Builders of packing and dispensing lines need a belt-driven linear actuator with its servo motor, to carry a tool between stations all day. They buy it as one axis, bolt it down and run it from their own servo drive. Cardboard dust falls on it in a dry hall at 5 to 40 °C, and must stay out of the guide. If control is lost at top speed, the axis must stop its own load. Motor, switches and dust seal must be changeable with the axis bolted down. We expect to sell 400 a year.

These neighbours are fixed:
- Servo: 750 W, 2.39 N m, 3,000 rpm; rotor 1.6 kg cm², load inertia up to 30 times that; 390 N across the shaft. Body 80 square, 130 long; pilot 70, four M6 on a 90 circle, plain shaft 19 x 40.
- Machine frame: nuts for slot B8, on a face flat within 0.05 mm, which ends before the drive end.
- Tool plate: twelve M6 at 40 x 86 mm, two 5 mm dowels.
- Controller: 24 V NPN signals, M8 plugs.

| Target | Value |
|---|---|
| Payload, level | 35 kg |
| Travel | at least 1,900 mm |
| Time for 1,900 mm, no rests | at most 1.5 s |
| Repeatability | 0.1 mm either way |
| Overall length | at most 3,000 mm |
| Length beyond the travel | at most 620 mm |
| Width at the drive end | at most 200 mm |
| Above the mounting face | at most 135 mm |
| Below it, at the drive end | at most 130 mm |
| Mass with motor | at most 45 kg |
| Cost to make, with motor | about EUR 1,800 |

# The design

**What 1.5 seconds asks for**

To cover 1,900 mm in 1.5 s, speeding up for half the way and braking for the rest, takes 4 x 1.9 / 1.5² = 3.4 m/s² and a peak of 2.5 m/s. With about 4 kg of carriage under the 35 kg, that is 132 N. I design for 40 kg (43.7 kg moving), 3 m/s and 4.5 m/s². The axis may be 3,000 mm long, so I make the stroke 2,150 mm, which leaves 125 mm at each end for setting the stations.

**Why a belt is asked for**

A ball screw with a 28 mm core, held rigidly at both ends over 2,100 mm, whirls at about 1,760 rpm. At 40 mm lead that is 1.2 m/s, below even the average speed of 1.27 m/s. A toothed belt has no such limit. I take an 8M polyurethane belt, 30 mm wide, with steel cords that stretch little, for the 0.1 mm of repeatability, on 24-tooth pulleys: 192 mm a turn.

**Three to one, and no more**

Straight on the drive pulley, the motor gives 2.39 x 0.93 / 0.0306 = 73 N, and 39 kg reflects about 228 times the rotor's inertia. At 2:1 it is still 57 times. At 3:1 it falls to 25 times, or 28 at my 40 kg, and the thrust is 218 N. Belts and pulleys add about one more; 30 are allowed. At 4:1 the speed ends at 2.4 m/s, short of my 3 m/s, and the large pulley grows to 99 mm, so its covered box would be wider than the 100 mm housing.

A toothed belt with 26 and 78 teeth does this for less than a planetary gearbox. The small pulley's pitch radius is 12.4 mm, so twice the rated torque pulls 4.78 / 0.0124 = 385 N. The motor's shaft bears 390 N, so the drive's torque limit is set there: 436 N of peak thrust.

**Where the motor goes**

Across the axis, the motor's 130 mm and the housing's 100 mm make 230 mm before any gearing, against 200 allowed. Beyond the end, the reduction box would reach 168 mm past the drive shaft, and the length beyond the travel would be 663 mm. On top, the motor's 80 mm over a 100 mm housing would stand 180 mm high, against 135 allowed. So the box hangs down one side of the drive housing, and the motor lies back under the housing, past the end of the machine frame. The drive end is then 180 mm wide and reaches 118 mm below the mounting face.

**One extrusion as frame, cover and wireway**

The body is a 100 x 100 mm extrusion in 6063, 2,583 mm long and about 21 kg. The same section in steel would weigh about 61 kg, over the whole mass limit. A 9 mm deck carries one size 20 profile rail with two ball blocks 160 mm apart; a second rail would add cost and width. The belt returns through a tunnel under the rail. Slots outside take B8 nuts, switches and leads.

At 400 a year the section runs to about 1,030 m, which pays for a die. Rail seat, underside and top are then machined.

**Keeping the dust out**

Bellows that fold to a tenth of their length would need about 240 mm at each end. A 0.3 mm spring-steel strip needs almost none. It lies on magnetic tape over the body's 58 mm opening, and the carriage lifts it 10 mm over two acetal bars and lays it down behind. Its bends have a radius of 100 mm, so the stress is 190,000 x 0.3 / 200 = 285 MPa, low for hard-rolled 301. Felt in each end of the carriage sweeps the strip.

The carriage is therefore in two pieces: a saddle wider than the opening, which goes in from the end, and a table whose 54 mm neck comes down through the opening and is screwed to it.

**Stopping a runaway**

At 3 m/s the full load holds ½ x 43.7 x 3² = 197 J. Two polyurethane pads at each end, together about 950 N/mm, take this in 20.5 mm, at 19.5 kN. The buffers stand 4 mm past the stroke. At the drive end the carriage's end cover then stops 3.5 mm short of the strip clamp. Rotor, pulleys, belts and a motor that still pushes add up to 24 J, or 1.2 mm. Whether the pads, which are softer at 40 °C, keep the rest of that gap is to be measured. The magnetic limit switches trip 2 mm past the stroke; an optical switch gives home.

At the idler end the bracket hands the 19.5 kN to the tension plate. The plate's lower screws, 18.5 mm below the bracket, hold 8.7 kN of it, which bends the plate with 161 N m. Beside the holes for the tension and locking screws, 64 mm of its width is left, 8 mm thick, so the stress is 161,000 / (64 x 8² / 6) = 236 MPa. 6061 yields at about 240, so this plate is of C45, quenched and tempered, which yields at about 430.

**Tension that can be reached**

The idler's axle slides in a forked bracket, 7 mm to tighten and 3 mm to slacken. Two screws through the tension plate draw it back, behind an end cap that comes off with the module bolted down. The motor slides 8 mm in slots in its plate, drawn down by a jack screw from below.

**How the pieces are made**

Housing, saddle, table, bracket and reduction plate are milled from 6061, and the tension plate from quenched and tempered C45: 400 a year doesn't carry casting dies for each. Their pockets have round corners for the cutter. The drive housing's two bearing seats are bored in one pass. Shaft and axle are turned in C45 and ground. The pulleys of the short belt are cut from toothed stock. Sheet-metal pieces are laser-cut. The end covers have a hollow, sloping shape and are the same at both ends, so 800 a year come from one ABS mould, with 0.5° of draft. The buffers are moulded too.

Rail, blocks, belts, bearings, motor, switches, magnet, tape and screws are bought.

**Order of assembly**

1. Tape, rail and switches go into the body. The saddle, with its blocks, runs onto the rail from the drive end.
2. The drive housing, with pulley, shaft and one buffer, is dowelled and screwed on.
3. The idler, its bracket and the other buffer slide in as a unit on the tension plate.
4. The belt is threaded, clamped on the saddle and tensioned to 500 N a strand. End cap and rear cover follow.
5. The table goes down through the opening; then strip, top cover, end covers and strip clamps.
6. Reduction plate, motor, pulleys and short belt are fitted, the belt is tensioned, and the box is closed.
7. Flag, plugs, earth screw and leads come last.

**Check against the brief**

- Payload: met, 40 kg centred over the table. With the carriage that is 214 N on each guide block, and size 20 bears over 10 kN. A load that hangs out to one side is to be checked against the single rail's guide blocks.
- Travel: met, 2,150 mm.
- Time: met by calculation. At 4.5 m/s², 1,900 mm takes 1.3 s; 43.7 kg then needs 197 N of the 218 N continuous thrust, before friction and the turning parts. The 1.5 s asked for need 148 N, which leaves 70 N for those.
- Repeatability: to be tested; I expect 0.04 mm either way.
- Overall length: met, 2,702 mm over the switch plugs, and at most 2,732 with the cable sockets on.
- Length beyond the travel: met, 552 mm, or 582 with the sockets.
- Width at the drive end: met, 180 mm.
- Above the mounting face: met, 122 mm.
- Below it: met, 118 mm.
- Mass: met by estimate, 37.4 to 39.3 kg.
- Cost: not costed. The single rail, the belt reduction, the shared end pieces and the small number of moulds serve it. Before release it must be added up from quotes and machine times.
- Dust: to be tested.
- All day at 5 to 40 °C: not shown. The life of belts, felts and guide is to be worked out, and so is the stations' drift: the body grows 0.04 mm a degree over 1,900 mm.
- Runaway stop: missed as yet for a tool whose centre lies above the table's top. The height that neck, guide and rail screws can hold is still to be worked out, as is the number of B8 nuts that holds the axis against 19.5 kN, and the stop is to be tested.
- Interfaces: motor, slots, tool holes and plugs are as given.
- Service: met. Motor, switches and strip come off with the module in place.

I accept these weak spots, all but the buffer stop and the short belt's pull:

- At 40 kg the inertia is just inside the motor's limit, so the drive needs smooth ramps, its vibration filter and a braking resistor.
- A buffer stop is about 45 g at the tool. Afterwards the buffer is changed, and the tension plate, belts, screws and home position are checked. I work it out with the load's centre at the table's top; a taller tool strains neck and guide more, so its height needs a limit, set by a sum and proved by the test. Before release, neck, guide and rail screws must be shown by that sum to hold a 35 kg tool with its centre at the limit. The model gives no limit for the tool's height yet.
- A limit switch moved inward is passed within 29 mm, so the controller must latch its signal.
- The jack screw must be no longer than 25 mm, because its tip points at the turning clamp ring.
- At the torque limit the short belt's pull comes within 5 N of what the motor's shaft bears, and its return strand is almost slack, so its tension must be set by measurement. No gauge is that exact, so before release the torque limit and this tension must both come down until shaft and strand have a margin for its error.

design.py (build123d, millimetres) builds the pieces and their assembly, and ends with product, the parts list, where each made piece names the folder of its shop programs. Its other words: bodies: what moves as one, the first standing still; joins: how the copies of a body hold; joints: a tree, each at 0 in the pose drawn; flexible: thin and springy; stops: copies that meet at the end of a range; couples: gears, screws, belts and cables; order: each copy with the way it comes from, and how far; show: about six seconds of the product at work; stands: false if it is held, hung or bolted down; mounted: what a wall, door or bench holds; bends: pressed aside as the other moves; in_place: wound, tied or threaded where it sits; carries: the load of its use; yearly: how many are made in a year; spec: the ratings, loads, sizes and flows of such a product; drives: what moves each axis; tools: tool points with their payload; harnesses: wires and cables with their ends, holds and runs, cut to length. Part 1 of 3:

FILE: design.py
"""Enclosed belt-driven linear module, size 100, stroke 2150, with a 750 W servo motor folded under its drive end."""
import math

from build123d import *


# x runs from the end cap's face to the drive end; heights (_H) count from the body's underside.
STROKE, OVERRUN = 2150, 4
LENGTH, WIDTH, HEIGHT = STROKE + 545, 100, 100
SIDE = WIDTH / 2
CAP_LENGTH, HOUSING_LENGTH = 12, 100
BODY_END = LENGTH - HOUSING_LENGTH
HOME_X = BODY_END - 173
MIDDLE_X = HOME_X - STROKE / 2
SHAFT_X, SHAFT_H = LENGTH - HOUSING_LENGTH / 2, 50
IDLER_X = 53

# ISO metric coarse threads, ISO 273 medium holes, and the heads of ISO 4762, ISO 7380 and ISO 10642
PITCH = {3: 0.5, 4: 0.7, 5: 0.8, 6: 1}
CLEAR = {3: 3.4, 4: 4.5, 5: 5.5, 6: 6.6}
HEAD = {3: 5.5, 4: 7, 5: 8.5, 6: 10}
COUNTERBORE = {3: 6, 4: 8, 5: 9.5, 6: 11}
CAP_KEY = {3: 2.5, 4: 3, 5: 4, 6: 5}
FLAT_KEY = {3: 2, 4: 2.5, 5: 3, 6: 4}
SUNK_HEAD = 2.24
TIGHT, SLIP = 0.01, 0.02  # interference of a press fit and play of a slip fit
REAMED, LEAD_IN = 0.2, 0.5  # what a reamer takes, and the chamfer of a seat
DOWEL_D, DOWEL_LENGTH, DOWEL_HOLE = 4, 12, 7  # ISO 2338
KEY, KEY_SHAFT_DEPTH, KEY_HUB_DEPTH = 6, 3.5, 2.8  # DIN 6885 A 6 x 6

# Body
TOP_CHAMFER, BOTTOM_CHAMFER = 4, 3
OPENING = 58  # as extruded, 2 clear of the carriage's neck on each side; the top is skimmed with the rail's seat
WALL, LIP, ROOM_R, VOID_R = 4.5, 5, 1.2, 1.5
DECK_H, DECK_WIDTH = 35, 54
GUTTER_H, GUTTER_WIDTH = 26, 11
BANK_H, BANK_CHAMFER = 33.5, 3  # the wall behind and over the nut pockets
TUNNEL_WIDTH, TUNNEL_H = 42, (14, 26)  # belt return
CHAMBER_WIDTH, CHAMBER_H = 36, (3.5, 10.5)
UPPER_PORT, LOWER_PORT, PORT_D, PORT_BOSS, PORT_DEPTH = (39, 89), (31.5, 17.5), 5, 6, 20  # M6 screw ports
PORTS = [(s * y, h) for y, h in (UPPER_PORT, LOWER_PORT) for s in (-1, 1)]
MOUNT_SLOT = dict(mouth=8.2, lip=2.2, room=16.5, floor=9, taper=4)  # slot B8
SWITCH_SLOT = dict(mouth=3.4, lip=1.8, room=6, floor=4.6, taper=0.4)  # for DIN 562 M3 square nuts
MOUNT_SLOT_H, SWITCH_SLOT_H = 20, 82.5
SLOT_BACKING, LEDGE_H = 3, 77  # the wall behind and under the switch slot
UNDER_SLOT_Y = 30
UNDER_POCKET, UNDER_POCKET_IN = (25, 18), 40
UNDER_POCKETS = [(x, s * UNDER_SLOT_Y) for x in (CAP_LENGTH + UNDER_POCKET_IN, BODY_END - UNDER_POCKET_IN) for s in (-1, 1)]
NUT_POCKET, NUT_POCKET_R = 20, 2.5  # round corners
IDLER_POCKET_END, IDLER_POCKET_R = 94, 8
DATUM_WIDTH, DATUM_HEIGHT = 4, 3  # the edge that the rail lies against
TAPE_WIDTH, TAPE_THICK = 4, 1.5
END_DOWELS = [(y, 30.5) for y in (-18, 18)]

# Profile rail 20 with square blocks
RAIL_WIDTH, RAIL_HEIGHT, RAIL_LENGTH = 20, 17.5, 2450  # when a buffer is crushed, the rail runs 7 past the block and ends before the buffer's bulge
RAIL_PITCH, RAIL_HOLES, RAIL_COUNTERBORE = 60, 41, 8.5
RAIL_CAP_THICK, RAIL_CAP_TIGHT, RAIL_CAP_SUNK = 2.4, 0.1, 0.1
RAIL_XS = [(k - (RAIL_HOLES - 1) / 2) * RAIL_PITCH for k in range(RAIL_HOLES)]
BLOCK_WIDTH, BLOCK_TOP, BLOCK_CLEAR, BLOCK_STEEL, BLOCK_LENGTH = 44, 30, 4.6, 50.5, 77.5
BLOCK_HOLES = [(x, y) for x in (-18, 18) for y in (-16, 16)]
BLOCK_THREAD, BLOCK_PORT, BLOCK_X = 6, 31, 80
BLOCK_DATUM_HEIGHT, BLOCK_RELIEF = 6, 0.5
BLOCK_PORT_XS = [s * BLOCK_X + e * BLOCK_PORT for s in (-1, 1) for e in (-1, 1)]

# Dust strip
STRIP_WIDTH, STRIP_THICK = 66, 0.3
STRIP_RISE, STRIP_ANGLE, STRIP_RADIUS, STRIP_LIFTS_AT = 10, 10, 100, 140  # its way through the carriage
CLAMP_LENGTH, CLAMP_WIDTH, CLAMP_THICK, CLAMP_R = 70, 10, 2.5, 1
CLAMP_XS = (CAP_LENGTH - CLAMP_WIDTH / 2, BODY_END + CLAMP_WIDTH / 2)
CLAMP_SCREW_YS, STRIP_HOLE = (-24, 24), 5
STRIP_ENDS = (CLAMP_XS[0] - CLAMP_WIDTH / 2, CLAMP_XS[1] + CLAMP_WIDTH / 2)

# Carriage; x counts from its middle
TABLE_LENGTH, TABLE_UNDER_H, TABLE_H = 230, 101, 122
TABLE_ROW, TABLE_HOLE_PITCH, TABLE_HOLE_Y, TABLE_THREAD, TABLE_DOWEL = 6, 40, 43, 12, 5
TABLE_HOLES = [((k - (TABLE_ROW - 1) / 2) * TABLE_HOLE_PITCH, s * TABLE_HOLE_Y) for k in range(TABLE_ROW) for s in (-1, 1)]
TABLE_DOWELS = [(0, s * TABLE_HOLE_Y) for s in (-1, 1)]
CHANNEL_WIDTH = 72
CHANNEL_FLOOR_H, WING_LENGTH, WING_R = 108, 136, 5.5
NECK_WIDTH, NECK_STEP_H = 54, 92
BELT_WAY_WIDTH, BELT_WAY_H = 34, 84
HOLDER_ROOM, HOLDER_ROOM_H = 116, 91
NECK_SCREWS = [(s * x, y) for s in (-1, 1) for x in (74, 90) for y in (-22, 22)]
NECK_DOWEL_D, NECK_DOWELS = 5, [(s * 82, s * 22) for s in (-1, 1)]
TOP_COVER_LENGTH, TOP_COVER_H, TOP_COVER_THICK = TABLE_LENGTH - 0.5, 120, 1.5
TOP_COVER_WIDTH, GROOVE_SPAN, GROOVE_WIDTH = 75, 75.6, 2  # its edges lie in grooves
TOP_COVER_UNDER_H, GROOVE_H = TOP_COVER_H - TOP_COVER_THICK, TOP_COVER_H - GROOVE_WIDTH
BAR_X, BAR_LENGTH, BAR_WIDTH, BAR_SUNK = 57, 68, 10, 3  # sliding bars
BAR_PLAY, BAR_R, BAR_GRIP, BAR_SCREW_YS = 0.2, 1, 2.5, (-15, 15)
BAR_H, BAR_SCREWS = CHANNEL_FLOOR_H - BAR_SUNK, [(s * BAR_X, y) for s in (-1, 1) for y in BAR_SCREW_YS]
END_COVER_LENGTH, END_COVER_FLAT, END_COVER_SLOPE = 30, 4, 30
END_COVER_WALL, DRAFT = 2.5, 0.5
BOSS_X, BOSS_YS, BOSS_D, BOSS_H, BOSS_PILOT, BOSS_DEPTH = 5, (-22, 22), 5.4, 112, 2.3, 7.2  # from the table's end
OUTSIDE_R, INSIDE_R = 1.2, 0.8  # round edges for an even wall
RIB_YS, RIB_THICK, RIB_H = (-37, 37), 1.2, 110  # the ribs straddle the deflector
TONGUE_LENGTH, TONGUE_H, TONGUE_PLAY = 27, (109, TOP_COVER_UNDER_H), 0.3  # the deflector's tongue is set up against the top cover
TONGUE_SCREW_XS, TONGUE_SCREW_H, TONGUE_SCREW_SUNK = (-23, -6), 113.5, 3.5  # from the table's end
SHELF_X, RISER_XS, SHOE_HEEL = 1, (11, 15), 20  # from the table's end
SHOE_H, SHOE_THICK, SHOE_RAMP, SHOE_TOE = 101, 4, 2, 1
WIPER_X, WIPER_WIDTH, WIPER_THICK, WIPER_SUNK, WIPER_TIGHT = 23, 3, 3, 2, 0.5  # the felt in the shoe

# Saddle and belt holder
SADDLE_LENGTH, SADDLE_WIDTH, SADDLE_THICK, SADDLE_GRIP = 248, 82, 11, 5
SKIRT_HEIGHT, NOSE_LENGTH, NOSE_HEIGHT, RAIL_WAY = 9, 20, 25, 26
BLOCK_ROOM, BLOCK_ROOM_R, SHOULDER_HEIGHT = (240, 50), 5.5, 4
SHOULDER_GAPS = ((4, 50), (68, 96), (106, BLOCK_ROOM[0] / 2))
SADDLE_UNDER_H = DECK_H + BLOCK_TOP
SADDLE_H = SADDLE_UNDER_H + SADDLE_THICK
SADDLE_MID_H = SADDLE_UNDER_H + SADDLE_THICK / 2
SADDLE_SCREWS = [(s * BLOCK_X + x, y) for s in (-1, 1) for x, y in BLOCK_HOLES]
NIPPLE_XS = (-BLOCK_X - BLOCK_PORT, BLOCK_X + BLOCK_PORT)
NIPPLE_Y, NIPPLE_NOTCH, GREASE_WAY = 35, 13, 4
NIPPLE_FLATS, NIPPLE_HEAD, NIPPLE_THREAD, NIPPLE_FUNNEL, NIPPLE_BORE = 7, 3, 6, 6, 2
RING_BORE, RING_CORD, RING_SEAT = 5, 1.5, 1.2
PLUG_D, PLUG_BEAD, PLUG_LENGTH = 10, 0.4, 6.5
HOLDER_TEETH, HOLDER_WIDTH, HOLDER_THICK, HOLDER_UNDER_H = 14, NECK_WIDTH, 7.9, 72
BELT_CLAMP_LENGTH, BELT_CLAMP_THICK, BELT_CLAMP_XS, BELT_CLAMP_H = 55, 4, (-28, 28), 82
HOLDER_TOOTH_WIDTH, BELT_CLAMP_SPAN = 31, 31.5
BELT_CLAMP_HOLES = [(x, y) for x in (-16, 16) for y in (-21.5, 21.5)]
HOLDER_SCREWS = [(at + x, y) for at in BELT_CLAMP_XS for x, y in BELT_CLAMP_HOLES]
BUFFER_LENGTH, BUFFER_H = BODY_END - HOME_X - OVERRUN - SADDLE_LENGTH / 2, 57
BUFFER_PAD, BUFFER_PAD_R, BUFFER_PAD_Y = (25, 32), 8, 27  # one on each side of rail and belt, with room to swell by a third
BUFFER_WEB, BUFFER_GRIP, BUFFER_YS = 14, 5.3, (-7, 7)
BUFFER_SLEEVE, BUFFER_WASHER = (4.2, 6, 5), (4.3, 9, 0.8)  # the screws tighten on sleeves, through ISO 7089 M4 washers

# Main belt 8M to ISO 13050, short belt 3GT, and their pulleys
HTD8 = dict(pitch=8, line=0.686, back=2.25, tooth=3.35, tooth_r=2.55, groove=3.4, groove_r=2.7, tip_r=0.4)
GT3 = dict(pitch=3, line=0.381, back=1.27, tooth=1.12, tooth_r=0.8, groove=1.14, groove_r=0.85, tip_r=0.25, flank=12)
MAIN_TEETH, MAIN_BELT_WIDTH = 24, 30
LARGE_TEETH, SMALL_TEETH, SHORT_BELT_TEETH, SHORT_BELT_WIDTH = 78, 26, 128, 25
SPAN_TEETH = SHORT_BELT_TEETH - (LARGE_TEETH + SMALL_TEETH) / 2
MOTOR_CENTRES = GT3["pitch"] / 4 * (SPAN_TEETH + math.sqrt(SPAN_TEETH ** 2 - 2 * ((LARGE_TEETH - SMALL_TEETH) / math.pi) ** 2))
LEAD = MAIN_TEETH * HTD8["pitch"]
HOLDER_LENGTH = HOLDER_TEETH * HTD8["pitch"]
BELT_PLAY, FLANGE_THICK, STAKE_LENGTH, STAKE_LAP = 1, 1.5, 1, 0.5
FLANGE_PLAY, FLARE_WIDTH, FLARE_ANGLE, FLARE_R = 0.1, 2.5, 12, 3
MAIN_FLANGE, SMALL_FLANGE = (48, 66), (21, 30)
MAIN_HALF, SMALL_HALF = (w / 2 + BELT_PLAY + FLANGE_THICK + STAKE_LENGTH for w in (MAIN_BELT_WIDTH, SHORT_BELT_WIDTH))
SHORT_HALF = SHORT_BELT_WIDTH / 2 + BELT_PLAY
SHORT_BELT_Y = -81
SET_SCREW_ANGLES, SET_SCREW_THREAD, SET_SCREW_LENGTH = (90, 180), 10, 5

# The ring that clamps the motor pulley's slit hub on the motor's plain shaft
HUB_RING_D, HUB_RING_WIDTH, HUB_RING_BOSS, HUB_RING_LENGTH = 40, 11, 24, 12
HUB_SCREW_AT, HUB_SLIT = (14.5, 9, HUB_RING_WIDTH / 2), 1
BALANCE_D, BALANCE_X = 5.5, -15
HUB_END, PULLEY_VENT = -SHORT_HALF - FLANGE_THICK - HUB_RING_LENGTH, 16

# Drive housing
EDGE = 2
REAR_COVER_WIDTH, REAR_COVER_THICK = 64, 2.5
REAR_COVER_HEIGHT, REAR_COVER_R, REAR_SCREWS = 84, 3, [(y, h) for y in (-26, 26) for h in (-20, 20)]
REAR_NOTCH_WIDTH, REAR_NOTCH_HEIGHT, REAR_NOTCH_R = 7, 16, 6  # clear of the lower housing screws
PULLEY_ROOM_HEIGHT, PULLEY_ROOM_DEPTH, PULLEY_ROOM_R = 76, 85, 9.5
BELT_SLOT_WIDTH, BELT_SLOT_HEIGHT, BELT_SLOT_R, BELT_SLOT_OFFSET = 36, 11, 3.5, 29.5
HOUSING_SCREW_SUNK = HOUSING_LENGTH / 2
BEARING_COVER_D, BEARING_COVER_THICK, BEARING_COVER_CIRCLE, END_FLOAT = 68, 4, 57, 0.3
COVER_RECESS_D = BEARING_COVER_D + 0.4

# Drive shaft in two 6204 bearings, with DIN 471 circlips
DRIVE_BEARING, SEAL_SUNK = dict(bore=20, outside=47, width=14, split=28.6, seal=40.6, corner=1), 0.4
BEARING_Y, SHAFT_STUB, COLLAR_D, RELIEF_D = 26, 4, 26, 19.6
BEARING_OUT_Y = BEARING_Y + DRIVE_BEARING["width"]
SPIGOT_D, SPIGOT_BORE = DRIVE_BEARING["outside"] - 0.05, DRIVE_BEARING["outside"] - 6
UNDERCUT_WIDTH, UNDERCUT_DEPTH = 2, 0.2  # where the grinding wheel runs out
CENTRE_D, CENTRE_MOUTH, CENTRE_DEPTH = 2.5, 5.3, 5  # centre holes to DIN 332 A
DRIVE_BORE, LARGE_BORE, LONG_KEY, SHORT_KEY = 22, 18, 28, 20
JOURNAL_D, HUB_SEAT_D, STUB_D = DRIVE_BEARING["bore"] + TIGHT, DRIVE_BORE - SLIP, LARGE_BORE - SLIP  # the journals are k5 seats for 6204
HUB_SEAT_START, JOURNAL_END, STUB_START, STUB_END = 0.5 - MAIN_HALF, BEARING_OUT_Y + SHAFT_STUB, -SHORT_BELT_Y - SHORT_HALF, -SHORT_BELT_Y + SHORT_HALF
CIRCLIP_BORE, CIRCLIP_THICK, CIRCLIP_GROOVE = 19, 1.2, 1.3
# Grooves, as (diameter, shoulder, the way they run from it)
UNDERCUTS = [(round(d) - 2 * UNDERCUT_DEPTH, z, s) for d, z, s in ((JOURNAL_D, HUB_SEAT_START, -1), (HUB_SEAT_D, MAIN_HALF, -1), (JOURNAL_D, BEARING_Y, 1), (STUB_D, STUB_START, 1))]
CIRCLIP_GROOVES = [(CIRCLIP_BORE, s * BEARING_OUT_Y, s) for s in (-1, 1)]

# Idler on two 6202 bearings, and its take-up
IDLER_BEARING = dict(bore=15, outside=35, width=11, split=21.4, seal=30.4, corner=0.6)
IDLER_BEARING_Y = MAIN_HALF - IDLER_BEARING["width"]
IDLER_SEAT = IDLER_BEARING["outside"] - 2 * TIGHT  # N7 seat for the turning outer ring of a 6202
IDLER_SHOULDER_D, IDLER_SPACER_D = 30, 20
BRACKET_WIDTH, BRACKET_HEIGHT, BRACKET_UNDER_H, BRACKET_YOKE, FORK_R = 87, 39, DECK_H + 1, 8, 7.5
BRACKET_END = HOME_X - STROKE - OVERRUN - SADDLE_LENGTH / 2 - BUFFER_LENGTH
BRACKET_SCREWS, BRACKET_THREAD = [(y, h) for y in (-35, 35) for h in (-9.5, 18)], 10
TAKE_UP, SLACK = 7, 3  # the axle's travel toward the end cap and away from it; one tooth of the belt is 4
AXLE_SLOT, AXLE_SLOT_X = IDLER_BEARING["bore"] + 0.2, (SLACK - TAKE_UP) / 2
PULL_YS, LOCK_YS, LOCK_SCREW_LENGTH, LOCK_THREAD = (-27, 27), (-37, 37), 20, 15
AXLE_LENGTH, AXLE_CHAMFER, AXLE_FLAT, AXLE_FLAT_FROM = 85, 0.8, 6.5, 22
CAP_FACE, CAP_POCKET, CAP_POCKET_R, CAP_PLAY = 3, 94, 5.5, 0.2
CAP_SCREW_OUT, CAP_SCREW_HS = CAP_LENGTH - CLAMP_XS[0], (-22, 28)
CAP_NOTCH_WIDTH, CAP_NOTCH_LENGTH, CAP_NOTCH_R = CLAMP_LENGTH, CLAMP_WIDTH + 0.3, 3
TENSION_PLATE, TENSION_PLATE_THICK, TENSION_PLATE_R, TENSION_SCREW_SUNK = CAP_POCKET - CAP_PLAY, 8, 6, 4.5
STRIP_SEAT, STRIP_SEAT_R = 64, 2.5

# Reduction box
BOX_WIDTH, BOX_HEIGHT, BOX_THICK, BOX_TOP_H, PLATE_THICK = 90, 209, 50, 91, 16
BOX_MID = BOX_TOP_H - BOX_HEIGHT / 2 - SHAFT_H
COVER_SCREW_HS, COVER_SCREW_OUT = (36, -68), 10
COVER_SHEET, COVER_BEND_R = 1.2, 2
COVER_GAP, COVER_RIM, COVER_PLAY = 0.4, 0.5, 0.6  # at its lapped corners, between its long sides and the housing, and over the plate
PLATE_WIDTH = BOX_WIDTH - 2 * COVER_SHEET - COVER_PLAY
PLATE_SCREWS, PLATE_GRIP = [(x, h) for x in (-35, 35) for h in (-42, 26)], 9.5
MOTOR_TAKE_UP, MOTOR_SLACK = 3, 5  # how far the motor slides down in the plate, and up
MOTOR_SLIDE, MOTOR_SLIDE_Y = MOTOR_TAKE_UP + MOTOR_SLACK, (MOTOR_SLACK - MOTOR_TAKE_UP) / 2 - MOTOR_CENTRES
SHAFT_WINDOW, PULLEY_WINDOW, PILOT_RECESS, PILOT_PLAY = 38, 48, 4, 0.05
NUT_BAR, NUT_BAR_GRIP = (74, 12, 8), 6.5
NUT_BAR_POCKET, NUT_BAR_POCKET_R = (NUT_BAR[0] + 3, NUT_BAR[1] + MOTOR_SLIDE + 2), 3.5
JACK_Z, JACK_SUNK, JACK_LENGTH = NUT_BAR_GRIP + NUT_BAR[2] / 2, 4.5, 25

# Servo motor, frame 80
MOTOR_SQUARE, MOTOR_LENGTH, MOTOR_FLANGE, MOTOR_FLAT, MOTOR_SEAMS = 80, 130, 11, 44, (4, 13, 101, 105)
MOTOR_CORNER, MOTOR_FLUTE_D, MOTOR_EDGE, SEAM = 3, 13, 1.5, 0.5
MOTOR_NOTCH, MOTOR_NOTCHES = (3, 10, 5), ((22, -7), (22, -108))  # deep, wide, long; across and along the motor
CONNECTOR_NOTCH, CONNECTOR_SEAM = (22, -108), 84
MOTOR_H = SHAFT_H - MOTOR_CENTRES
MOTOR_PILOT, MOTOR_PILOT_HEIGHT, MOTOR_CIRCLE, MOTOR_SHAFT_D, MOTOR_SHAFT_LENGTH = 70, 3, 90, 19, 40  # servo 80
MOTOR_HOLE_OFFSETS = [s * MOTOR_CIRCLE / math.sqrt(8) for s in (-1, 1)]
PULLEY_STOP = MOTOR_SHAFT_LENGTH + SHORT_BELT_Y + SIDE  # the shoulder in the motor pulley that meets the shaft's end
CONNECTOR_HEIGHT, CONNECTOR_BASE = 13, 5
GLAND_FRONT, GLAND_OUT, GLAND_D, GLAND_NUT, GLAND_NUT_LENGTH = 58, 7, 8, 11, 8
CONNECTORS = ((28, 70, 80, 81), (25, 80, 95, 102), (20, 106, 114, 128.5))  # width; front, knee and back, behind the flange
ENCODER_GLAND_AT, ENCODER_NUT_LENGTH = 112, 5
ENCODER_GLAND_END = 18

# The slotted optical home switch and its flag
SWITCH_LENGTH, SWITCH_THICK, SWITCH_STANDS, SWITCH_GAP, SWITCH_THROAT = 28.5, 6.4, 13.4, 5, 9
SWITCH_TAIL, SWITCH_EAR, SWITCH_EAR_WIDTH, SWITCH_HOLE_XS = 12.5, 2.2, 7, (-9.5, 9.5)
FLAG_LENGTH, FLAG_SHEET, FLAG_TOP_H, FLAG_STEP_H, FLAG_EDGE_H = 50, 1.2, 114.5, 104, 93.5
FLAG_TAB, FLAG_SHOULDER_H = 42, 107.5
FLAG_SEAT_LENGTH, FLAG_SEAT_DEPTH, FLAG_SEAT_H = 60, 1, 115
FLAG_SEAT_R = 3  # round corners
FLAG_SCREW_XS, FLAG_SCREW_H = (-12, 12), 110

# The limit switches lie in the far switch slot and slide along it; a magnet in the saddle trips them through the wall
LIMIT_LENGTH, LIMIT_WIDTH, LIMIT_SUNK, LIMIT_HOLE_X = 24, 3.2, 4.4, -16
MAGNET_D, MAGNET_LENGTH, MAGNET_PLAY, MAGNET_Y, MAGNET_H = 8, 30, 0.1, 36.5, 62
LIMIT_PAST, MAGNET_REACH = 2, 14.5  # a switch is tripped from 2 to 31 past the stroke; the buffer stops the full load at 24.5
LIMIT_XS = [MIDDLE_X + s * (STROKE / 2 + LIMIT_PAST + MAGNET_REACH) for s in (-1, 1)]

# The switches' leads stay outside, and end in M8 plugs on the drive housing's far cheek
LEAD_D, LEAD_SUNK = 2.6, 2.9
SLOT_CLIP_LENGTH, SLOT_CLIP_BARB = 10, 0.5
FAR_CLIP_XS, PLUS_CLIP_X, NEAR_CLIP_XS = range(340, 2400, 200), HOME_X + 120, (HOME_X + 75, BODY_END - 45)
CLIP_AXIS, CLIP_GRIP, CLIP_FOOT = 3, 6, (20, 8)
UNDER_CLIP_X, UNDER_CLIP_YS, SIDE_CLIP_XS = BODY_END + 5, (-25, 25), (BODY_END - 130, BODY_END - 20)
M8_BODY, M8_TAIL, M8_THREAD, M8_CUP, M8_PINS = (9, 22), (5, 8), (8, 7), 5.8, (1, 3.4)  # across and long; the pins and their circle
M8_HS, M8_SQUEEZED, M8_SOCKET, CABLE_STUB = (-16, 0, 16), 8.7, 30, 10
LEAD_CLAMP, LEAD_CLAMP_R, LEAD_CLAMP_SCREW_HS, LEAD_CLAMP_X = (10, 50, 12), 2, (-8, 8), LENGTH - 8
EARTH_X, EARTH_H, LUG_THICK, LOCK_WASHER, LOCK_TEETH = SHAFT_X - 15, 9, 0.8, (4.3, 8, 0.5), 8  # DIN 6797 A M4

UP, DOWN, NEAR, FAR, AHEAD, BACK = (0, 0, 1), (0, 0, -1), (0, -1, 0), (0, 1, 0), (1, 0, 0), (-1, 0, 0)
ON = (Align.CENTER, Align.CENTER, Align.MIN)
UNDER = (Align.CENTER, Align.CENTER, Align.MAX)
CUT = Mode.SUBTRACT


# Features that many pieces have. Each works on the piece being built.

def facing(way, x, y, z):
    """A place on a face that looks that way."""
    return Location(Plane((x, y, z), x_dir=(0, 1, 0) if abs(way[0]) == 1 else (1, 0, 0), z_dir=way))


def block(xs, ys, zs, mode=Mode.ADD):
    with Locations((min(xs), min(ys), min(zs))):
        Box(*(abs(b - a) for a, b in (xs, ys, zs)), align=Align.MIN, mode=mode)


def bore(places, d, depth):
    with Locations(*places):
        Cylinder(d / 2, depth, align=UNDER, mode=CUT)


def drill(places, d, depth):
    """Blind holes that end in the drill's point."""
    bore(places, d, depth)
    with Locations(*(place * Pos(0, 0, -depth) for place in places)):
        Cone(0, d / 2, 0.3 * d, align=UNDER, mode=CUT)


def tap(places, m, depth):
    """Blind threads, drilled three pitches deeper."""
    drill(places, m - PITCH[m], depth + 3 * PITCH[m])
    bore(places, m, depth)


def ream(places, d, depth):
    """Blind holes for dowels, drilled a little smaller and deeper."""
    drill(places, round(d) - REAMED, depth + 1)
    bore(places, d, depth)


def lead_in(places, d):
    """The chamfer at the mouth of a seat."""
    with Locations(*places):
        Cone(d / 2 - LEAD_IN, d / 2 + LEAD_IN, 2 * LEAD_IN, align=UNDER, mode=CUT)


def counterbore(places, m, sunk, depth):
    bore(places, CLEAR[m], depth)
    bore(places, COUNTERBORE[m], sunk)


def countersink(places, m, depth):
    bore(places, CLEAR[m], depth)
    with Locations(*places):
        Cone(m / 2, SUNK_HEAD * m / 2, (SUNK_HEAD - 1) * m / 2, align=UNDER, mode=CUT)


def turned(*outline, mode=Mode.ADD):
    """A body of revolution about z, from (diameter, z) pairs."""
    with BuildSketch(Plane.XZ) as section:
        Polygon(*((d / 2, z) for d, z in outline), align=None)
    revolve(section.sketch, Axis.Z, mode=mode)


def hexagon(flats, z0, z1, mode=Mode.ADD):
    with BuildSketch(Plane.XY.offset(z0)) as section:
        RegularPolygon(flats / 2, 6, major_radius=False)
    extrude(section.sketch, z1 - z0, mode=mode)


def keyseat(d, z, length):
    with BuildSketch(Plane.YZ.offset(d / 2 - KEY_SHAFT_DEPTH)) as seat:
        with Locations((0, z)):
            SlotOverall(length, KEY, rotation=90)
    extrude(seat.sketch, KEY, mode=CUT)


def t_slot(mouth, lip, room, floor, taper):
    """A T-slot's outline, going in along +y from its mouth."""
    half = [(mouth / 2, 0), (mouth / 2, lip), (room / 2, lip), (room / 2, floor - taper), (room / 2 - taper, floor)]
    return half + [(-u, v) for u, v in reversed(half)]


def on_circle(d):
    """Four places at 45 degrees on a circle."""
    return [(a * d / math.sqrt(8), b * d / math.sqrt(8)) for a in (-1, 1) for b in (-1, 1)]


# Body, guide and dust strip

def body_section():
    """The extruded section, as (y, height)."""
    inner, (port_y, port_h) = SIDE - WALL, UPPER_PORT
    gutter_out, slot_back = DECK_WIDTH / 2 + GUTTER_WIDTH, SIDE - SWITCH_SLOT["floor"] - SLOT_BACKING
    outside = [(SIDE - BOTTOM_CHAMFER, 0), (SIDE, BOTTOM_CHAMFER), (SIDE, HEIGHT - TOP_CHAMFER), (SIDE - TOP_CHAMFER, HEIGHT)]
    room = [(DECK_WIDTH / 2, DECK_H), (DECK_WIDTH / 2, GUTTER_H), (gutter_out, GUTTER_H),
            (gutter_out, BANK_H - BANK_CHAMFER), (gutter_out + BANK_CHAMFER, BANK_H), (inner, BANK_H),
            (inner, LEDGE_H), (slot_back, LEDGE_H), (slot_back, port_h - PORT_BOSS), (port_y - PORT_BOSS / 2, port_h - PORT_BOSS),
            (port_y - PORT_BOSS, port_h - PORT_BOSS / 2), (port_y - PORT_BOSS, HEIGHT - LIP), (OPENING / 2, HEIGHT - LIP),
            (OPENING / 2, HEIGHT - TAPE_THICK), (OPENING / 2 + TAPE_WIDTH, HEIGHT - TAPE_THICK), (OPENING / 2 + TAPE_WIDTH, HEIGHT)]
    with BuildSketch() as section:
        for half, mode in ((outside, Mode.ADD), (room, CUT)):
            Polygon(*half, *((-y, h) for y, h in reversed(half)), align=None, mode=mode)
        fillet([v for v in section.vertices() if DECK_WIDTH / 2 <= round(abs(v.X), 1) <= inner and GUTTER_H <= round(v.Y, 1) <= HEIGHT - LIP], ROOM_R)
        with Locations((RAIL_WIDTH / 2, DECK_H)):
            Rectangle(DATUM_WIDTH, DATUM_HEIGHT, align=Align.MIN)
        for width, (low, high) in ((TUNNEL_WIDTH, TUNNEL_H), (CHAMBER_WIDTH, CHAMBER_H)):
            with Locations((0, (low + high) / 2)):
                RectangleRounded(width, high - low, VOID_R, mode=CUT)
        with Locations(*PORTS):
            Circle(PORT_D / 2, mode=CUT)
        for s in (-1, 1):
            with Locations(Pos(s * UNDER_SLOT_Y, 0), Pos(s * SIDE, MOUNT_SLOT_H) * Rot(0, 0, s * 90)):
                Polygon(*t_slot(**MOUNT_SLOT), align=None, mode=CUT)
            with Locations(Pos(s * SIDE, SWITCH_SLOT_H) * Rot(0, 0, s * 90)):
                Polygon(*t_slot(**SWITCH_SLOT), align=None, mode=CUT)
    return section.sketch


def make_body():
    section = body_section()
    with BuildPart() as body:
        extrude(Plane.YZ.offset(CAP_LENGTH) * section, BODY_END - CAP_LENGTH)
        # Pockets at both ends of the side slots let the slot nuts in.
        for s in (-1, 1):
            with BuildSketch(Plane.XZ.offset(s * SIDE)):
                with Locations((CAP_LENGTH, MOUNT_SLOT_H), (BODY_END, MOUNT_SLOT_H)):
                    RectangleRounded(2 * NUT_POCKET, NUT_POCKET, NUT_POCKET_R)
            extrude(amount=-s * MOUNT_SLOT["floor"], mode=CUT)
        # The slots in the underside have theirs further in
        with BuildSketch():
            with Locations(*UNDER_POCKETS):
                RectangleRounded(*UNDER_POCKET, NUT_POCKET_R)
        extrude(amount=MOUNT_SLOT["floor"], mode=CUT)
        # The idler reaches down through the deck, and the datum edge ends with the rail
        with BuildSketch(Plane.XY.offset(sum(TUNNEL_H) / 2)):
            RectangleRounded(2 * IDLER_POCKET_END, TUNNEL_WIDTH, IDLER_POCKET_R)
        extrude(amount=DECK_H, mode=CUT)
        for xs in ((0, MIDDLE_X - RAIL_LENGTH / 2), (MIDDLE_X + RAIL_LENGTH / 2, LENGTH)):
            block(xs, (0, DECK_WIDTH / 2), (DECK_H, DECK_H + DATUM_HEIGHT), CUT)
        deck = DECK_H - TUNNEL_H[1]
        bore([Pos(MIDDLE_X + x, 0, DECK_H) for x in RAIL_XS], 5, deck)
        tap([facing(way, x, y, h) for way, x in ((BACK, CAP_LENGTH), (AHEAD, BODY_END)) for y, h in PORTS], 6, PORT_DEPTH)
        drill([facing(AHEAD, BODY_END, y, h) for y, h in END_DOWELS], DOWEL_D - TIGHT, DOWEL_HOLE)
        bore([facing(FAR, HOME_X + x, SIDE, SADDLE_MID_H) for x in NIPPLE_XS], PLUG_D, WALL)
    return body.part


def rail_section(play=0.0):
    """Rail 20, with four ball tracks at 45 degrees."""
    side, top = RAIL_WIDTH / 2 + play, RAIL_HEIGHT + play
    waist = side - 3.5
    with BuildSketch() as section:
        with BuildLine():
            Polyline((0, 0), (side, 0), (side, 4.5), (waist, 8), (waist, 10), (side - 2, 10.5 - play))
            RadiusArc((side - 2, 10.5 - play), (side, 12.5 - play), 2.5)
            Line((side, 12.5 - play), (side, top - 2))
            RadiusArc((side, top - 2), (side - 2, top), 2.5)
            Line((side - 2, top), (0, top))
            mirror(about=Plane.YZ)
        make_face()
    return Plane.YZ * section.sketch


def make_rail():
    section = rail_section()
    with BuildPart() as rail:
        extrude(section, RAIL_LENGTH / 2, both=True)
        places = [Pos(x, 0, RAIL_HEIGHT) for x in RAIL_XS]
        bore(places, 6, RAIL_HEIGHT)
        bore(places, COUNTERBORE[5], RAIL_COUNTERBORE)
    return rail.part


def make_rail_cap():
    """It shuts a screw's counterbore, so that the blocks' end seals run on a smooth top."""
    with BuildPart() as cap:
        Cylinder((COUNTERBORE[5] + RAIL_CAP_TIGHT) / 2, RAIL_CAP_THICK, align=UNDER)
        chamfer(cap.edges().group_by(Axis.Z)[0], LEAD_IN)
    return cap.part


def make_guide_block():
    """Steel body, return caps and end seals. Its ground reference side is +y, and each cap has a grease port in its top."""
    section = rail_section(0.03)
    with BuildPart() as guide:
        for length, inset in ((BLOCK_STEEL, 0), (BLOCK_LENGTH - 4, 0.5), (BLOCK_LENGTH, 1)):
            with Locations((0, 0, BLOCK_CLEAR)):
                Box(length, BLOCK_WIDTH - 2 * inset, BLOCK_TOP - BLOCK_CLEAR - int(inset), align=ON)
        extrude(section, BLOCK_LENGTH, both=True, mode=CUT)
        bore([Pos(x, y, BLOCK_TOP) for x, y in BLOCK_HOLES], 5, BLOCK_THREAD + 1)
        bore([Pos(s * BLOCK_PORT, 0, BLOCK_TOP) for s in (-1, 1)], 2, BLOCK_TOP - RAIL_HEIGHT)
        block((-BLOCK_STEEL / 2, BLOCK_STEEL / 2), (BLOCK_WIDTH / 2 - BLOCK_RELIEF, BLOCK_WIDTH), (0, BLOCK_TOP - BLOCK_DATUM_HEIGHT), CUT)
    return guide.part


def make_magnetic_tape():
    with BuildPart() as tape:
        Box(BODY_END - CAP_LENGTH, TAPE_WIDTH, TAPE_THICK, align=UNDER)
    return tape.part


def strip_wave():
    """Run and rise of each of its bends, run of each ramp, and half the length of its crown."""
    angle = math.radians(STRIP_ANGLE)
    run, rise = STRIP_RADIUS * math.sin(angle), STRIP_RADIUS * (1 - math.cos(angle))
    ramp = (STRIP_RISE - 2 * rise) / math.tan(angle)
    return run, rise, ramp, STRIP_LIFTS_AT - 2 * run - ramp


def make_dust_strip():
    angle = math.radians(STRIP_ANGLE)
    run, rise, _, crown = strip_wave()
    with BuildPart() as strip:
        with BuildSketch(Plane.XZ):
            with BuildLine():
                for skin in (-STRIP_THICK / 2, STRIP_THICK / 2):
                    level, out, up = STRIP_THICK / 2 + skin, skin * math.sin(angle), STRIP_THICK / 2 + skin * math.cos(angle)
                    Line((HOME_X - crown, STRIP_RISE + level), (HOME_X + crown, STRIP_RISE + level))
                    for s, end in zip((-1, 1), STRIP_ENDS):
                        flat = Line((end, level), (HOME_X + s * STRIP_LIFTS_AT, level))
                        ramp = Line((HOME_X + s * (STRIP_LIFTS_AT - run + out), rise + up), (HOME_X + s * (crown + run + out), STRIP_RISE - rise + up))
                        TangentArc(flat @ 1, ramp @ 0, tangent=flat % 1)
                        TangentArc(ramp @ 1, (HOME_X + s * crown, STRIP_RISE + level), tangent=ramp % 1)
                for end in STRIP_ENDS:
                    Line((end, 0), (end, STRIP_THICK))
            make_face()
        extrude(amount=STRIP_WIDTH / 2, both=True)
        bore([Pos(x, y, STRIP_THICK) for x in CLAMP_XS for y in CLAMP_SCREW_YS], STRIP_HOLE, STRIP_THICK)
    return strip.part


def make_strip_clamp():
    with BuildPart() as clamp:
        with BuildSketch():
            RectangleRounded(CLAMP_WIDTH, CLAMP_LENGTH, CLAMP_R)
        extrude(amount=CLAMP_THICK)
        countersink([Pos(0, y, CLAMP_THICK) for y in CLAMP_SCREW_YS], 3, CLAMP_THICK)
    return clamp.part


# Carriage

def make_saddle():
    """It is wider than the body's opening, and goes in from the end."""
    room_length, room_width = BLOCK_ROOM
    with BuildPart() as saddle:
        with Locations((0, 0, SADDLE_THICK)):
            Box(SADDLE_LENGTH, SADDLE_WIDTH, SADDLE_THICK + NOSE_HEIGHT, align=UNDER)
        with Locations((0, 0, HOLDER_UNDER_H - SADDLE_UNDER_H)):
            Box(HOLDER_LENGTH, SADDLE_WIDTH, SADDLE_THICK, align=ON, mode=CUT)
        # A nose at each end straddles the rail and meets both pads of its buffer; two skirts run from nose to nose.
        with Locations((0, 0, -SKIRT_HEIGHT)):
            Box(SADDLE_LENGTH - 2 * NOSE_LENGTH, SADDLE_WIDTH, NOSE_HEIGHT, align=UNDER, mode=CUT)
            Box(SADDLE_LENGTH, RAIL_WAY, NOSE_HEIGHT, align=UNDER, mode=CUT)
        with BuildSketch(Plane.XY.offset(-SHOULDER_HEIGHT)):
            RectangleRounded(*BLOCK_ROOM, BLOCK_ROOM_R)
        extrude(amount=-NOSE_HEIGHT, mode=CUT)
        # The blocks' ground sides lie against a shoulder on the side of the rail's datum edge; it has gaps at the threads and the outer seals.
        with BuildSketch():
            with Locations((0, BLOCK_WIDTH / 2)):
                RectangleRounded(room_length, (room_width + BLOCK_WIDTH) / 2, BLOCK_ROOM_R, align=(Align.CENTER, Align.MAX))
            for start, end in SHOULDER_GAPS:
                with GridLocations(start + end, 0, 2, 1):
                    RectangleRounded(end - start, room_width, BLOCK_ROOM_R)
        extrude(amount=-SHOULDER_HEIGHT, mode=CUT)
        counterbore([Pos(x, y, SADDLE_THICK) for x, y in SADDLE_SCREWS], 5, SADDLE_THICK - SADDLE_GRIP, SADDLE_THICK)
        for holes, d in ((NECK_SCREWS, 5), (HOLDER_SCREWS, 4)):
            bore([Pos(x, y, SADDLE_THICK) for x, y in holes], d, SADDLE_THICK)
        ream([Pos(x, y, SADDLE_THICK) for x, y in NECK_DOWELS], NECK_DOWEL_D - TIGHT, DOWEL_HOLE)
        # Grease goes from each nipple across the saddle and down through an O-ring into its block; O-rings in blind seats shut the inner ports.
        with BuildSketch(Plane.XZ.offset(-NIPPLE_Y)):
            with Locations(*((x, SADDLE_THICK) for x in NIPPLE_XS)):
                SlotCenterToCenter(SADDLE_THICK, NIPPLE_NOTCH, rotation=90)
        extrude(amount=NIPPLE_Y - SADDLE_WIDTH / 2, mode=CUT)
        nipples = [facing(FAR, x, NIPPLE_Y, SADDLE_THICK / 2) for x in NIPPLE_XS]
        tap(nipples, 6, 8)
        drill(nipples, GREASE_WAY, NIPPLE_Y + 1)
        bore([facing(DOWN, x, 0, 0) for x in NIPPLE_XS], 2.5, SADDLE_THICK / 2)
        bore([facing(DOWN, x, 0, 0) for x in BLOCK_PORT_XS], RING_BORE + 2 * RING_CORD, RING_SEAT)
        # The magnet lies along the far skirt, in a groove with a round floor.
        groove = MAGNET_D + MAGNET_PLAY
        with BuildSketch(Plane.XZ.offset(-MAGNET_Y)):
            with Locations((0, MAGNET_H - SADDLE_UNDER_H)):
                SlotCenterToCenter(MAGNET_LENGTH, groove)
        extrude(amount=-groove, mode=CUT)
        with Locations(facing(AHEAD, 0, MAGNET_Y, MAGNET_H - SADDLE_UNDER_H)):
            Cylinder(groove / 2, MAGNET_LENGTH, mode=CUT)
            with Locations((0, 0, -MAGNET_LENGTH / 2), (0, 0, MAGNET_LENGTH / 2)):
                Sphere(groove / 2, mode=CUT)
    return saddle.part


def make_belt_holder():
    """Both ends of the main belt lie in its teeth and meet at its middle."""
    with BuildPart() as holder:
        with BuildSketch(Plane.XZ):
            Rectangle(HOLDER_LENGTH - 0.1, HOLDER_THICK, align=(Align.CENTER, Align.MIN))
            with Locations((0, HOLDER_THICK)), GridLocations(HTD8["pitch"], 0, HOLDER_TEETH, 1):
                SlotOverall(2 * HTD8["groove"], 2 * HTD8["tooth_r"], rotation=90, mode=CUT)
        extrude(amount=HOLDER_WIDTH / 2, both=True)
        for s in (-1, 1):
            block((-HOLDER_LENGTH, HOLDER_LENGTH), (s * HOLDER_TOOTH_WIDTH / 2, s * HOLDER_WIDTH), (SADDLE_H - HOLDER_UNDER_H, HOLDER_THICK), CUT)
        bore([Pos(x, y, HOLDER_THICK) for x, y in HOLDER_SCREWS], CLEAR[4], HOLDER_THICK)
    return holder.part


def make_belt_clamp():
    """A bridge that keeps one end of the belt in the holder's teeth; z = 0 is the belt's back."""
    with BuildPart() as clamp:
        with Locations((0, 0, BELT_CLAMP_THICK)):
            Box(BELT_CLAMP_LENGTH, HOLDER_WIDTH, BELT_CLAMP_THICK + BELT_CLAMP_H - SADDLE_H, align=UNDER)
        Box(BELT_CLAMP_LENGTH, BELT_CLAMP_SPAN, BELT_CLAMP_H - SADDLE_H, align=UNDER, mode=CUT)
        bore([Pos(x, y, BELT_CLAMP_THICK) for x, y in BELT_CLAMP_HOLES], CLEAR[4], BELT_CLAMP_THICK + BELT_CLAMP_H - SADDLE_H)
    return clamp.part


def make_carriage():
    """The table and its neck; z = 0 is the body's underside."""
    ends, channel = (-TABLE_LENGTH / 2, TABLE_LENGTH / 2), (-CHANNEL_WIDTH / 2, CHANNEL_WIDTH / 2)
    with BuildPart() as carriage:
        block(ends, (-SIDE, SIDE), (TABLE_UNDER_H, TABLE_H))
        block(ends, (-NECK_WIDTH / 2, NECK_WIDTH / 2), (SADDLE_H, TABLE_UNDER_H))
        # The strip's channel, open downward at both ends, and the grooves for the top cover
        block(ends, channel, (CHANNEL_FLOOR_H, TABLE_H), CUT)
        with BuildSketch(Plane.XY.offset(NECK_STEP_H)):
            with GridLocations(TABLE_LENGTH, 0, 2, 1):
                RectangleRounded(TABLE_LENGTH - WING_LENGTH, CHANNEL_WIDTH, WING_R)
        extrude(amount=CHANNEL_FLOOR_H - NECK_STEP_H, mode=CUT)
        block(ends, (-GROOVE_SPAN / 2, GROOVE_SPAN / 2), (GROOVE_H, GROOVE_H + GROOVE_WIDTH), CUT)
        with BuildSketch(Plane.XY.offset(CHANNEL_FLOOR_H)):
            with GridLocations(2 * BAR_X, 0, 2, 1):
                SlotOverall(BAR_LENGTH, BAR_WIDTH, rotation=90)
        extrude(amount=-BAR_SUNK, mode=CUT)
        tap([Pos(x, y, BAR_H) for x, y in BAR_SCREWS], 3, 7)
        # The neck straddles the belt and its holder.
        block(ends, (-BELT_WAY_WIDTH / 2, BELT_WAY_WIDTH / 2), (SADDLE_H, BELT_WAY_H), CUT)
        block((-HOLDER_ROOM / 2, HOLDER_ROOM / 2), channel, (SADDLE_H, HOLDER_ROOM_H), CUT)
        bore([Pos(x, y, NECK_STEP_H) for x, y in NECK_SCREWS], CLEAR[5], NECK_STEP_H - SADDLE_H)
        ream([facing(DOWN, x, y, SADDLE_H) for x, y in NECK_DOWELS], NECK_DOWEL_D + SLIP, DOWEL_HOLE)
        # Holes for the load
        tap([Pos(x, y, TABLE_H) for x, y in TABLE_HOLES], 6, TABLE_THREAD)
        ream([Pos(x, y, TABLE_H) for x, y in TABLE_DOWELS], TABLE_DOWEL, 2 * TABLE_DOWEL)
        counterbore([facing(FAR, s * (TABLE_LENGTH / 2 + x), SIDE, TONGUE_SCREW_H) for s in (-1, 1) for x in TONGUE_SCREW_XS], 3, TONGUE_SCREW_SUNK, SIDE - CHANNEL_WIDTH / 2)
        with BuildSketch(Plane.XZ.offset(SIDE)):
            with Locations((0, TABLE_UNDER_H)):
                RectangleRounded(FLAG_SEAT_LENGTH, 2 * (FLAG_SEAT_H - TABLE_UNDER_H), FLAG_SEAT_R)
        extrude(amount=-FLAG_SEAT_DEPTH, mode=CUT)
        tap([facing(NEAR, x, FLAG_SEAT_DEPTH - SIDE, FLAG_SCREW_H) for x in FLAG_SCREW_XS], 3, 7)
    return carriage.part


def make_top_cover():
    with BuildPart() as cover:
        Box(TOP_COVER_LENGTH, TOP_COVER_WIDTH, TOP_COVER_THICK, align=ON)
    return cover.part


def make_sliding_bar():
    """It carries the lifted strip, and is screwed into its pocket."""
    height = HEIGHT + STRIP_RISE - BAR_H
    with BuildPart() as bar:
        with BuildSketch():
            SlotOverall(BAR_LENGTH - BAR_PLAY, BAR_WIDTH - BAR_PLAY, rotation=90)
        extrude(amount=height)
        fillet(bar.edges().group_by(Axis.Z)[-1], BAR_R)
        counterbore([Pos(0, y, height) for y in BAR_SCREW_YS], 3, height - BAR_GRIP, height)
    return bar.part

def hood(inset):
    """The end cover's outside, or with an inset the room under it; x = 0 is the table's end and z = 0 its underside."""
    top, back, knee = TABLE_H - TABLE_UNDER_H - inset, -inset, END_COVER_FLAT - inset * math.tan(math.radians(END_COVER_SLOPE / 2))
    with BuildPart() as shape:
        with BuildSketch():
            with Locations((back, 0)):
                Rectangle(END_COVER_LENGTH, WIDTH - 2 * inset, align=(Align.MIN, Align.CENTER))
        extrude(amount=top, taper=DRAFT)
        split(bisect_by=Plane(Pos(knee, 0, top) * Rot(0, END_COVER_SLOPE, 0)), keep=Keep.BOTTOM)
        fillet([e for e in shape.edges() if e.center().Z > 0.1 and e.center().X > 0.5], INSIDE_R if inset else OUTSIDE_R)
    return shape.part


def make_end_cover():
    """A shell with two screw bosses and two ribs under its roof."""
    outside, inside = hood(0), hood(END_COVER_WALL)
    bosses, high, lean = [(BOSS_X, y, BOSS_H - TABLE_UNDER_H) for y in BOSS_YS], TABLE_H - RIB_H, math.tan(math.radians(DRAFT))
    with BuildPart() as room:
        add(inside)
        with Locations(*bosses):
            Cone(BOSS_D / 2, BOSS_D / 2 + high * lean, high, align=ON, mode=CUT)
        with BuildSketch(Plane.XY.offset(RIB_H - TABLE_UNDER_H)):
            with Locations(*((0, y) for y in RIB_YS)):
                Rectangle(2 * END_COVER_LENGTH, RIB_THICK)
        extrude(amount=high, taper=-DRAFT, mode=CUT)
        roots = [e for e in new_edges(inside, combined=room.part) if inside.shell().distance_to(e @ 0.5) < 0.001 and (e @ 0.5).X > 0]
        fillet(roots, INSIDE_R)
    with BuildPart() as cover:
        add(outside)
        add(room.part, mode=CUT)
        with Locations(*bosses):
            Cone(BOSS_PILOT / 2, BOSS_PILOT / 2 - BOSS_DEPTH * lean, BOSS_DEPTH, align=ON, mode=CUT)
        fillet([e for e in cover.edges(Select.LAST).filter_by(GeomType.CIRCLE) if e.arc_center.Z > bosses[0][2] + 1], INSIDE_R)
    return cover.part


def make_deflector():
    """A tongue in the carriage's channel, a shelf for the end cover, and a shoe whose felt lays the strip down; x = 0 is the table's end."""
    low, high = TONGUE_H
    (back, front), toe, step, top = RISER_XS, END_COVER_LENGTH - END_COVER_WALL - 0.5, SHOE_H + SHOE_RAMP, SHOE_H + SHOE_THICK
    half = (CHANNEL_WIDTH - TONGUE_PLAY) / 2
    with BuildPart() as deflector:
        with BuildSketch(Plane.XZ):
            Polygon((-TONGUE_LENGTH, low), (back, low), (back, step), (SHOE_HEEL - SHOE_RAMP, step), (SHOE_HEEL, SHOE_H), (toe - SHOE_TOE, SHOE_H), (toe, SHOE_H + SHOE_TOE),
                    (toe, top), (front, top), (front, BOSS_H), (SHELF_X, BOSS_H), (SHELF_X, high), (-TONGUE_LENGTH, high), align=None)
        extrude(amount=half, both=True)
        with BuildSketch(Plane.XY.offset(SHOE_H)):
            with Locations((WIPER_X, 0)):
                SlotOverall(STRIP_WIDTH, WIPER_WIDTH, rotation=90)
        extrude(amount=WIPER_SUNK, mode=CUT)
        bore([Pos(BOSS_X, y, BOSS_H) for y in BOSS_YS], CLEAR[3], BOSS_H - low)
        # Screws draw it to the far wall of the channel; both sides are tapped, so that one piece serves either end.
        tap([facing((0, s, 0), x, s * half, TONGUE_SCREW_H) for s in (-1, 1) for x in TONGUE_SCREW_XS], 3, 11)
    return deflector.part


def make_wiper():
    """Oiled felt that sweeps the strip before it enters the carriage."""
    with BuildPart() as wiper:
        with BuildSketch():
            SlotOverall(STRIP_WIDTH + WIPER_TIGHT, WIPER_WIDTH + WIPER_TIGHT, rotation=90)
        extrude(amount=WIPER_THICK)
    return wiper.part


def folded(corners, thick, radius):
    """The section of a bent sheet, from the corners of its middle line."""
    with BuildSketch() as section:
        with BuildLine() as middle:
            FilletPolyline(*corners, radius=radius + thick / 2)
        trace(middle.line, thick)
    return section.sketch


def flag_corners():
    """y = 0 is its seat on the carriage and z = 0 the height of its screws."""
    blade = -FLAG_SEAT_DEPTH - SWITCH_STANDS / 2
    top, step, edge = (h - FLAG_SCREW_H for h in (FLAG_TOP_H, FLAG_STEP_H, FLAG_EDGE_H))
    return [(-FLAG_SHEET / 2, top), (-FLAG_SHEET / 2, step), (blade, step), (blade, edge)]


def make_flag():
    section = folded(flag_corners(), FLAG_SHEET, FLAG_SHEET)
    with BuildPart() as flag:
        extrude(Plane.YZ * section, FLAG_LENGTH / 2, both=True)
        for s in (-1, 1):
            block((s * FLAG_TAB / 2, s * FLAG_LENGTH), (0, -FLAG_SHEET), (FLAG_SHOULDER_H - FLAG_SCREW_H, FLAG_TOP_H - FLAG_SCREW_H), CUT)
        bore([facing(FAR, x, 0, 0) for x in FLAG_SCREW_XS], CLEAR[3], FLAG_SHEET)
    return flag.part


# Belts and pulleys

class Loop:
    """A belt's pitch line, anticlockwise round a wheel at the origin and a second one at -x. A gap between two teeth lies at s = phase."""

    def __init__(self, form, teeth, centres, phase=0.0):
        self.form, self.centres, self.phase = form, centres, phase
        self.radii = [n * form["pitch"] / math.tau for n in teeth]
        lean = math.asin((self.radii[0] - self.radii[1]) / centres)
        self.leaves, self.span = math.pi / 2 + lean, centres * math.cos(lean)
        self.wraps = [self.radii[0] * (math.pi + 2 * lean), self.radii[1] * (math.pi - 2 * lean)]
        self.length = 2 * self.span + sum(self.wraps)

    def point(self, s, inward, aside=0.0):
        s %= self.length
        if s < self.span + self.wraps[1]:
            s -= self.span
            centre, r, angle = -self.centres, self.radii[1], self.leaves
        else:
            s -= 2 * self.span + self.wraps[1]
            centre, r, angle = 0, self.radii[0], -self.leaves
        angle, aside = angle + max(s, 0) / r, aside + min(s, 0)
        return Vector(centre, 0) + Vector(r - inward, aside).rotate(Axis.Z, math.degrees(angle))

    def turn(self, wheel):
        """The angle at which a tooth of that wheel stands."""
        return math.degrees(self.leaves + (self.phase - wheel * self.span) % self.form["pitch"] / self.radii[wheel])


MAIN_LOOP = Loop(HTD8, (MAIN_TEETH, MAIN_TEETH), SHAFT_X - IDLER_X, SHAFT_X - HOME_X)
SHAFT_TURN, IDLER_TURN = MAIN_LOOP.turn(0), MAIN_LOOP.turn(1)
SHORT_LOOP = Loop(GT3, (LARGE_TEETH, SMALL_TEETH), MOTOR_CENTRES)
SHORT_LOOP.phase = (math.radians(SHAFT_TURN - 90) - SHORT_LOOP.leaves) * SHORT_LOOP.radii[0]
MOTOR_TURN = SHORT_LOOP.turn(1) + 90


def belt_outlines(loop):
    """The back and the toothed side of a belt."""
    form, at = loop.form, loop.point
    count, land, r = round(loop.length / form["pitch"]), form["line"], form["tooth_r"]
    step, tip = loop.length / count, land + form["tooth"]

    def along(s0, s1, inward):
        a, mid, b = (at(s, inward) for s in (s0, (s0 + s1) / 2, s1))
        return Edge.make_line(a, b) if ((a + b) / 2 - mid).length < 0.001 else Edge.make_three_point_arc(a, mid, b)

    marks = (0, loop.span, loop.span + loop.wraps[1], loop.length - loop.wraps[0], loop.length)
    back, teeth = [along(a, b, land - form["back"]) for a, b in zip(marks, marks[1:])], []
    for s in (loop.phase + (k + 0.5) * step for k in range(count)):
        left, right = at(s, tip - r, -r), at(s, tip - r, r)
        teeth += [Edge.make_line(at(s - r, land), left), Edge.make_three_point_arc(left, at(s, tip), right), Edge.make_line(right, at(s + r, land)), along(s + r, s + step - r, land)]
    return Wire(back), Wire(teeth)


def toothed_belt(loop, width):
    back, teeth = belt_outlines(loop)
    with BuildPart() as belt:
        extrude(Pos(0, 0, -width / 2) * Face(back, [teeth]), width, dir=UP, clean=False)
    return belt.part


def make_main_belt():
    """An open-ended belt whose two ends meet in the holder."""
    return toothed_belt(MAIN_LOOP, MAIN_BELT_WIDTH)


def make_short_belt():
    return toothed_belt(SHORT_LOOP, SHORT_BELT_WIDTH)


def pulley_radius(form, teeth):
    return teeth * form["pitch"] / math.tau - form["line"]
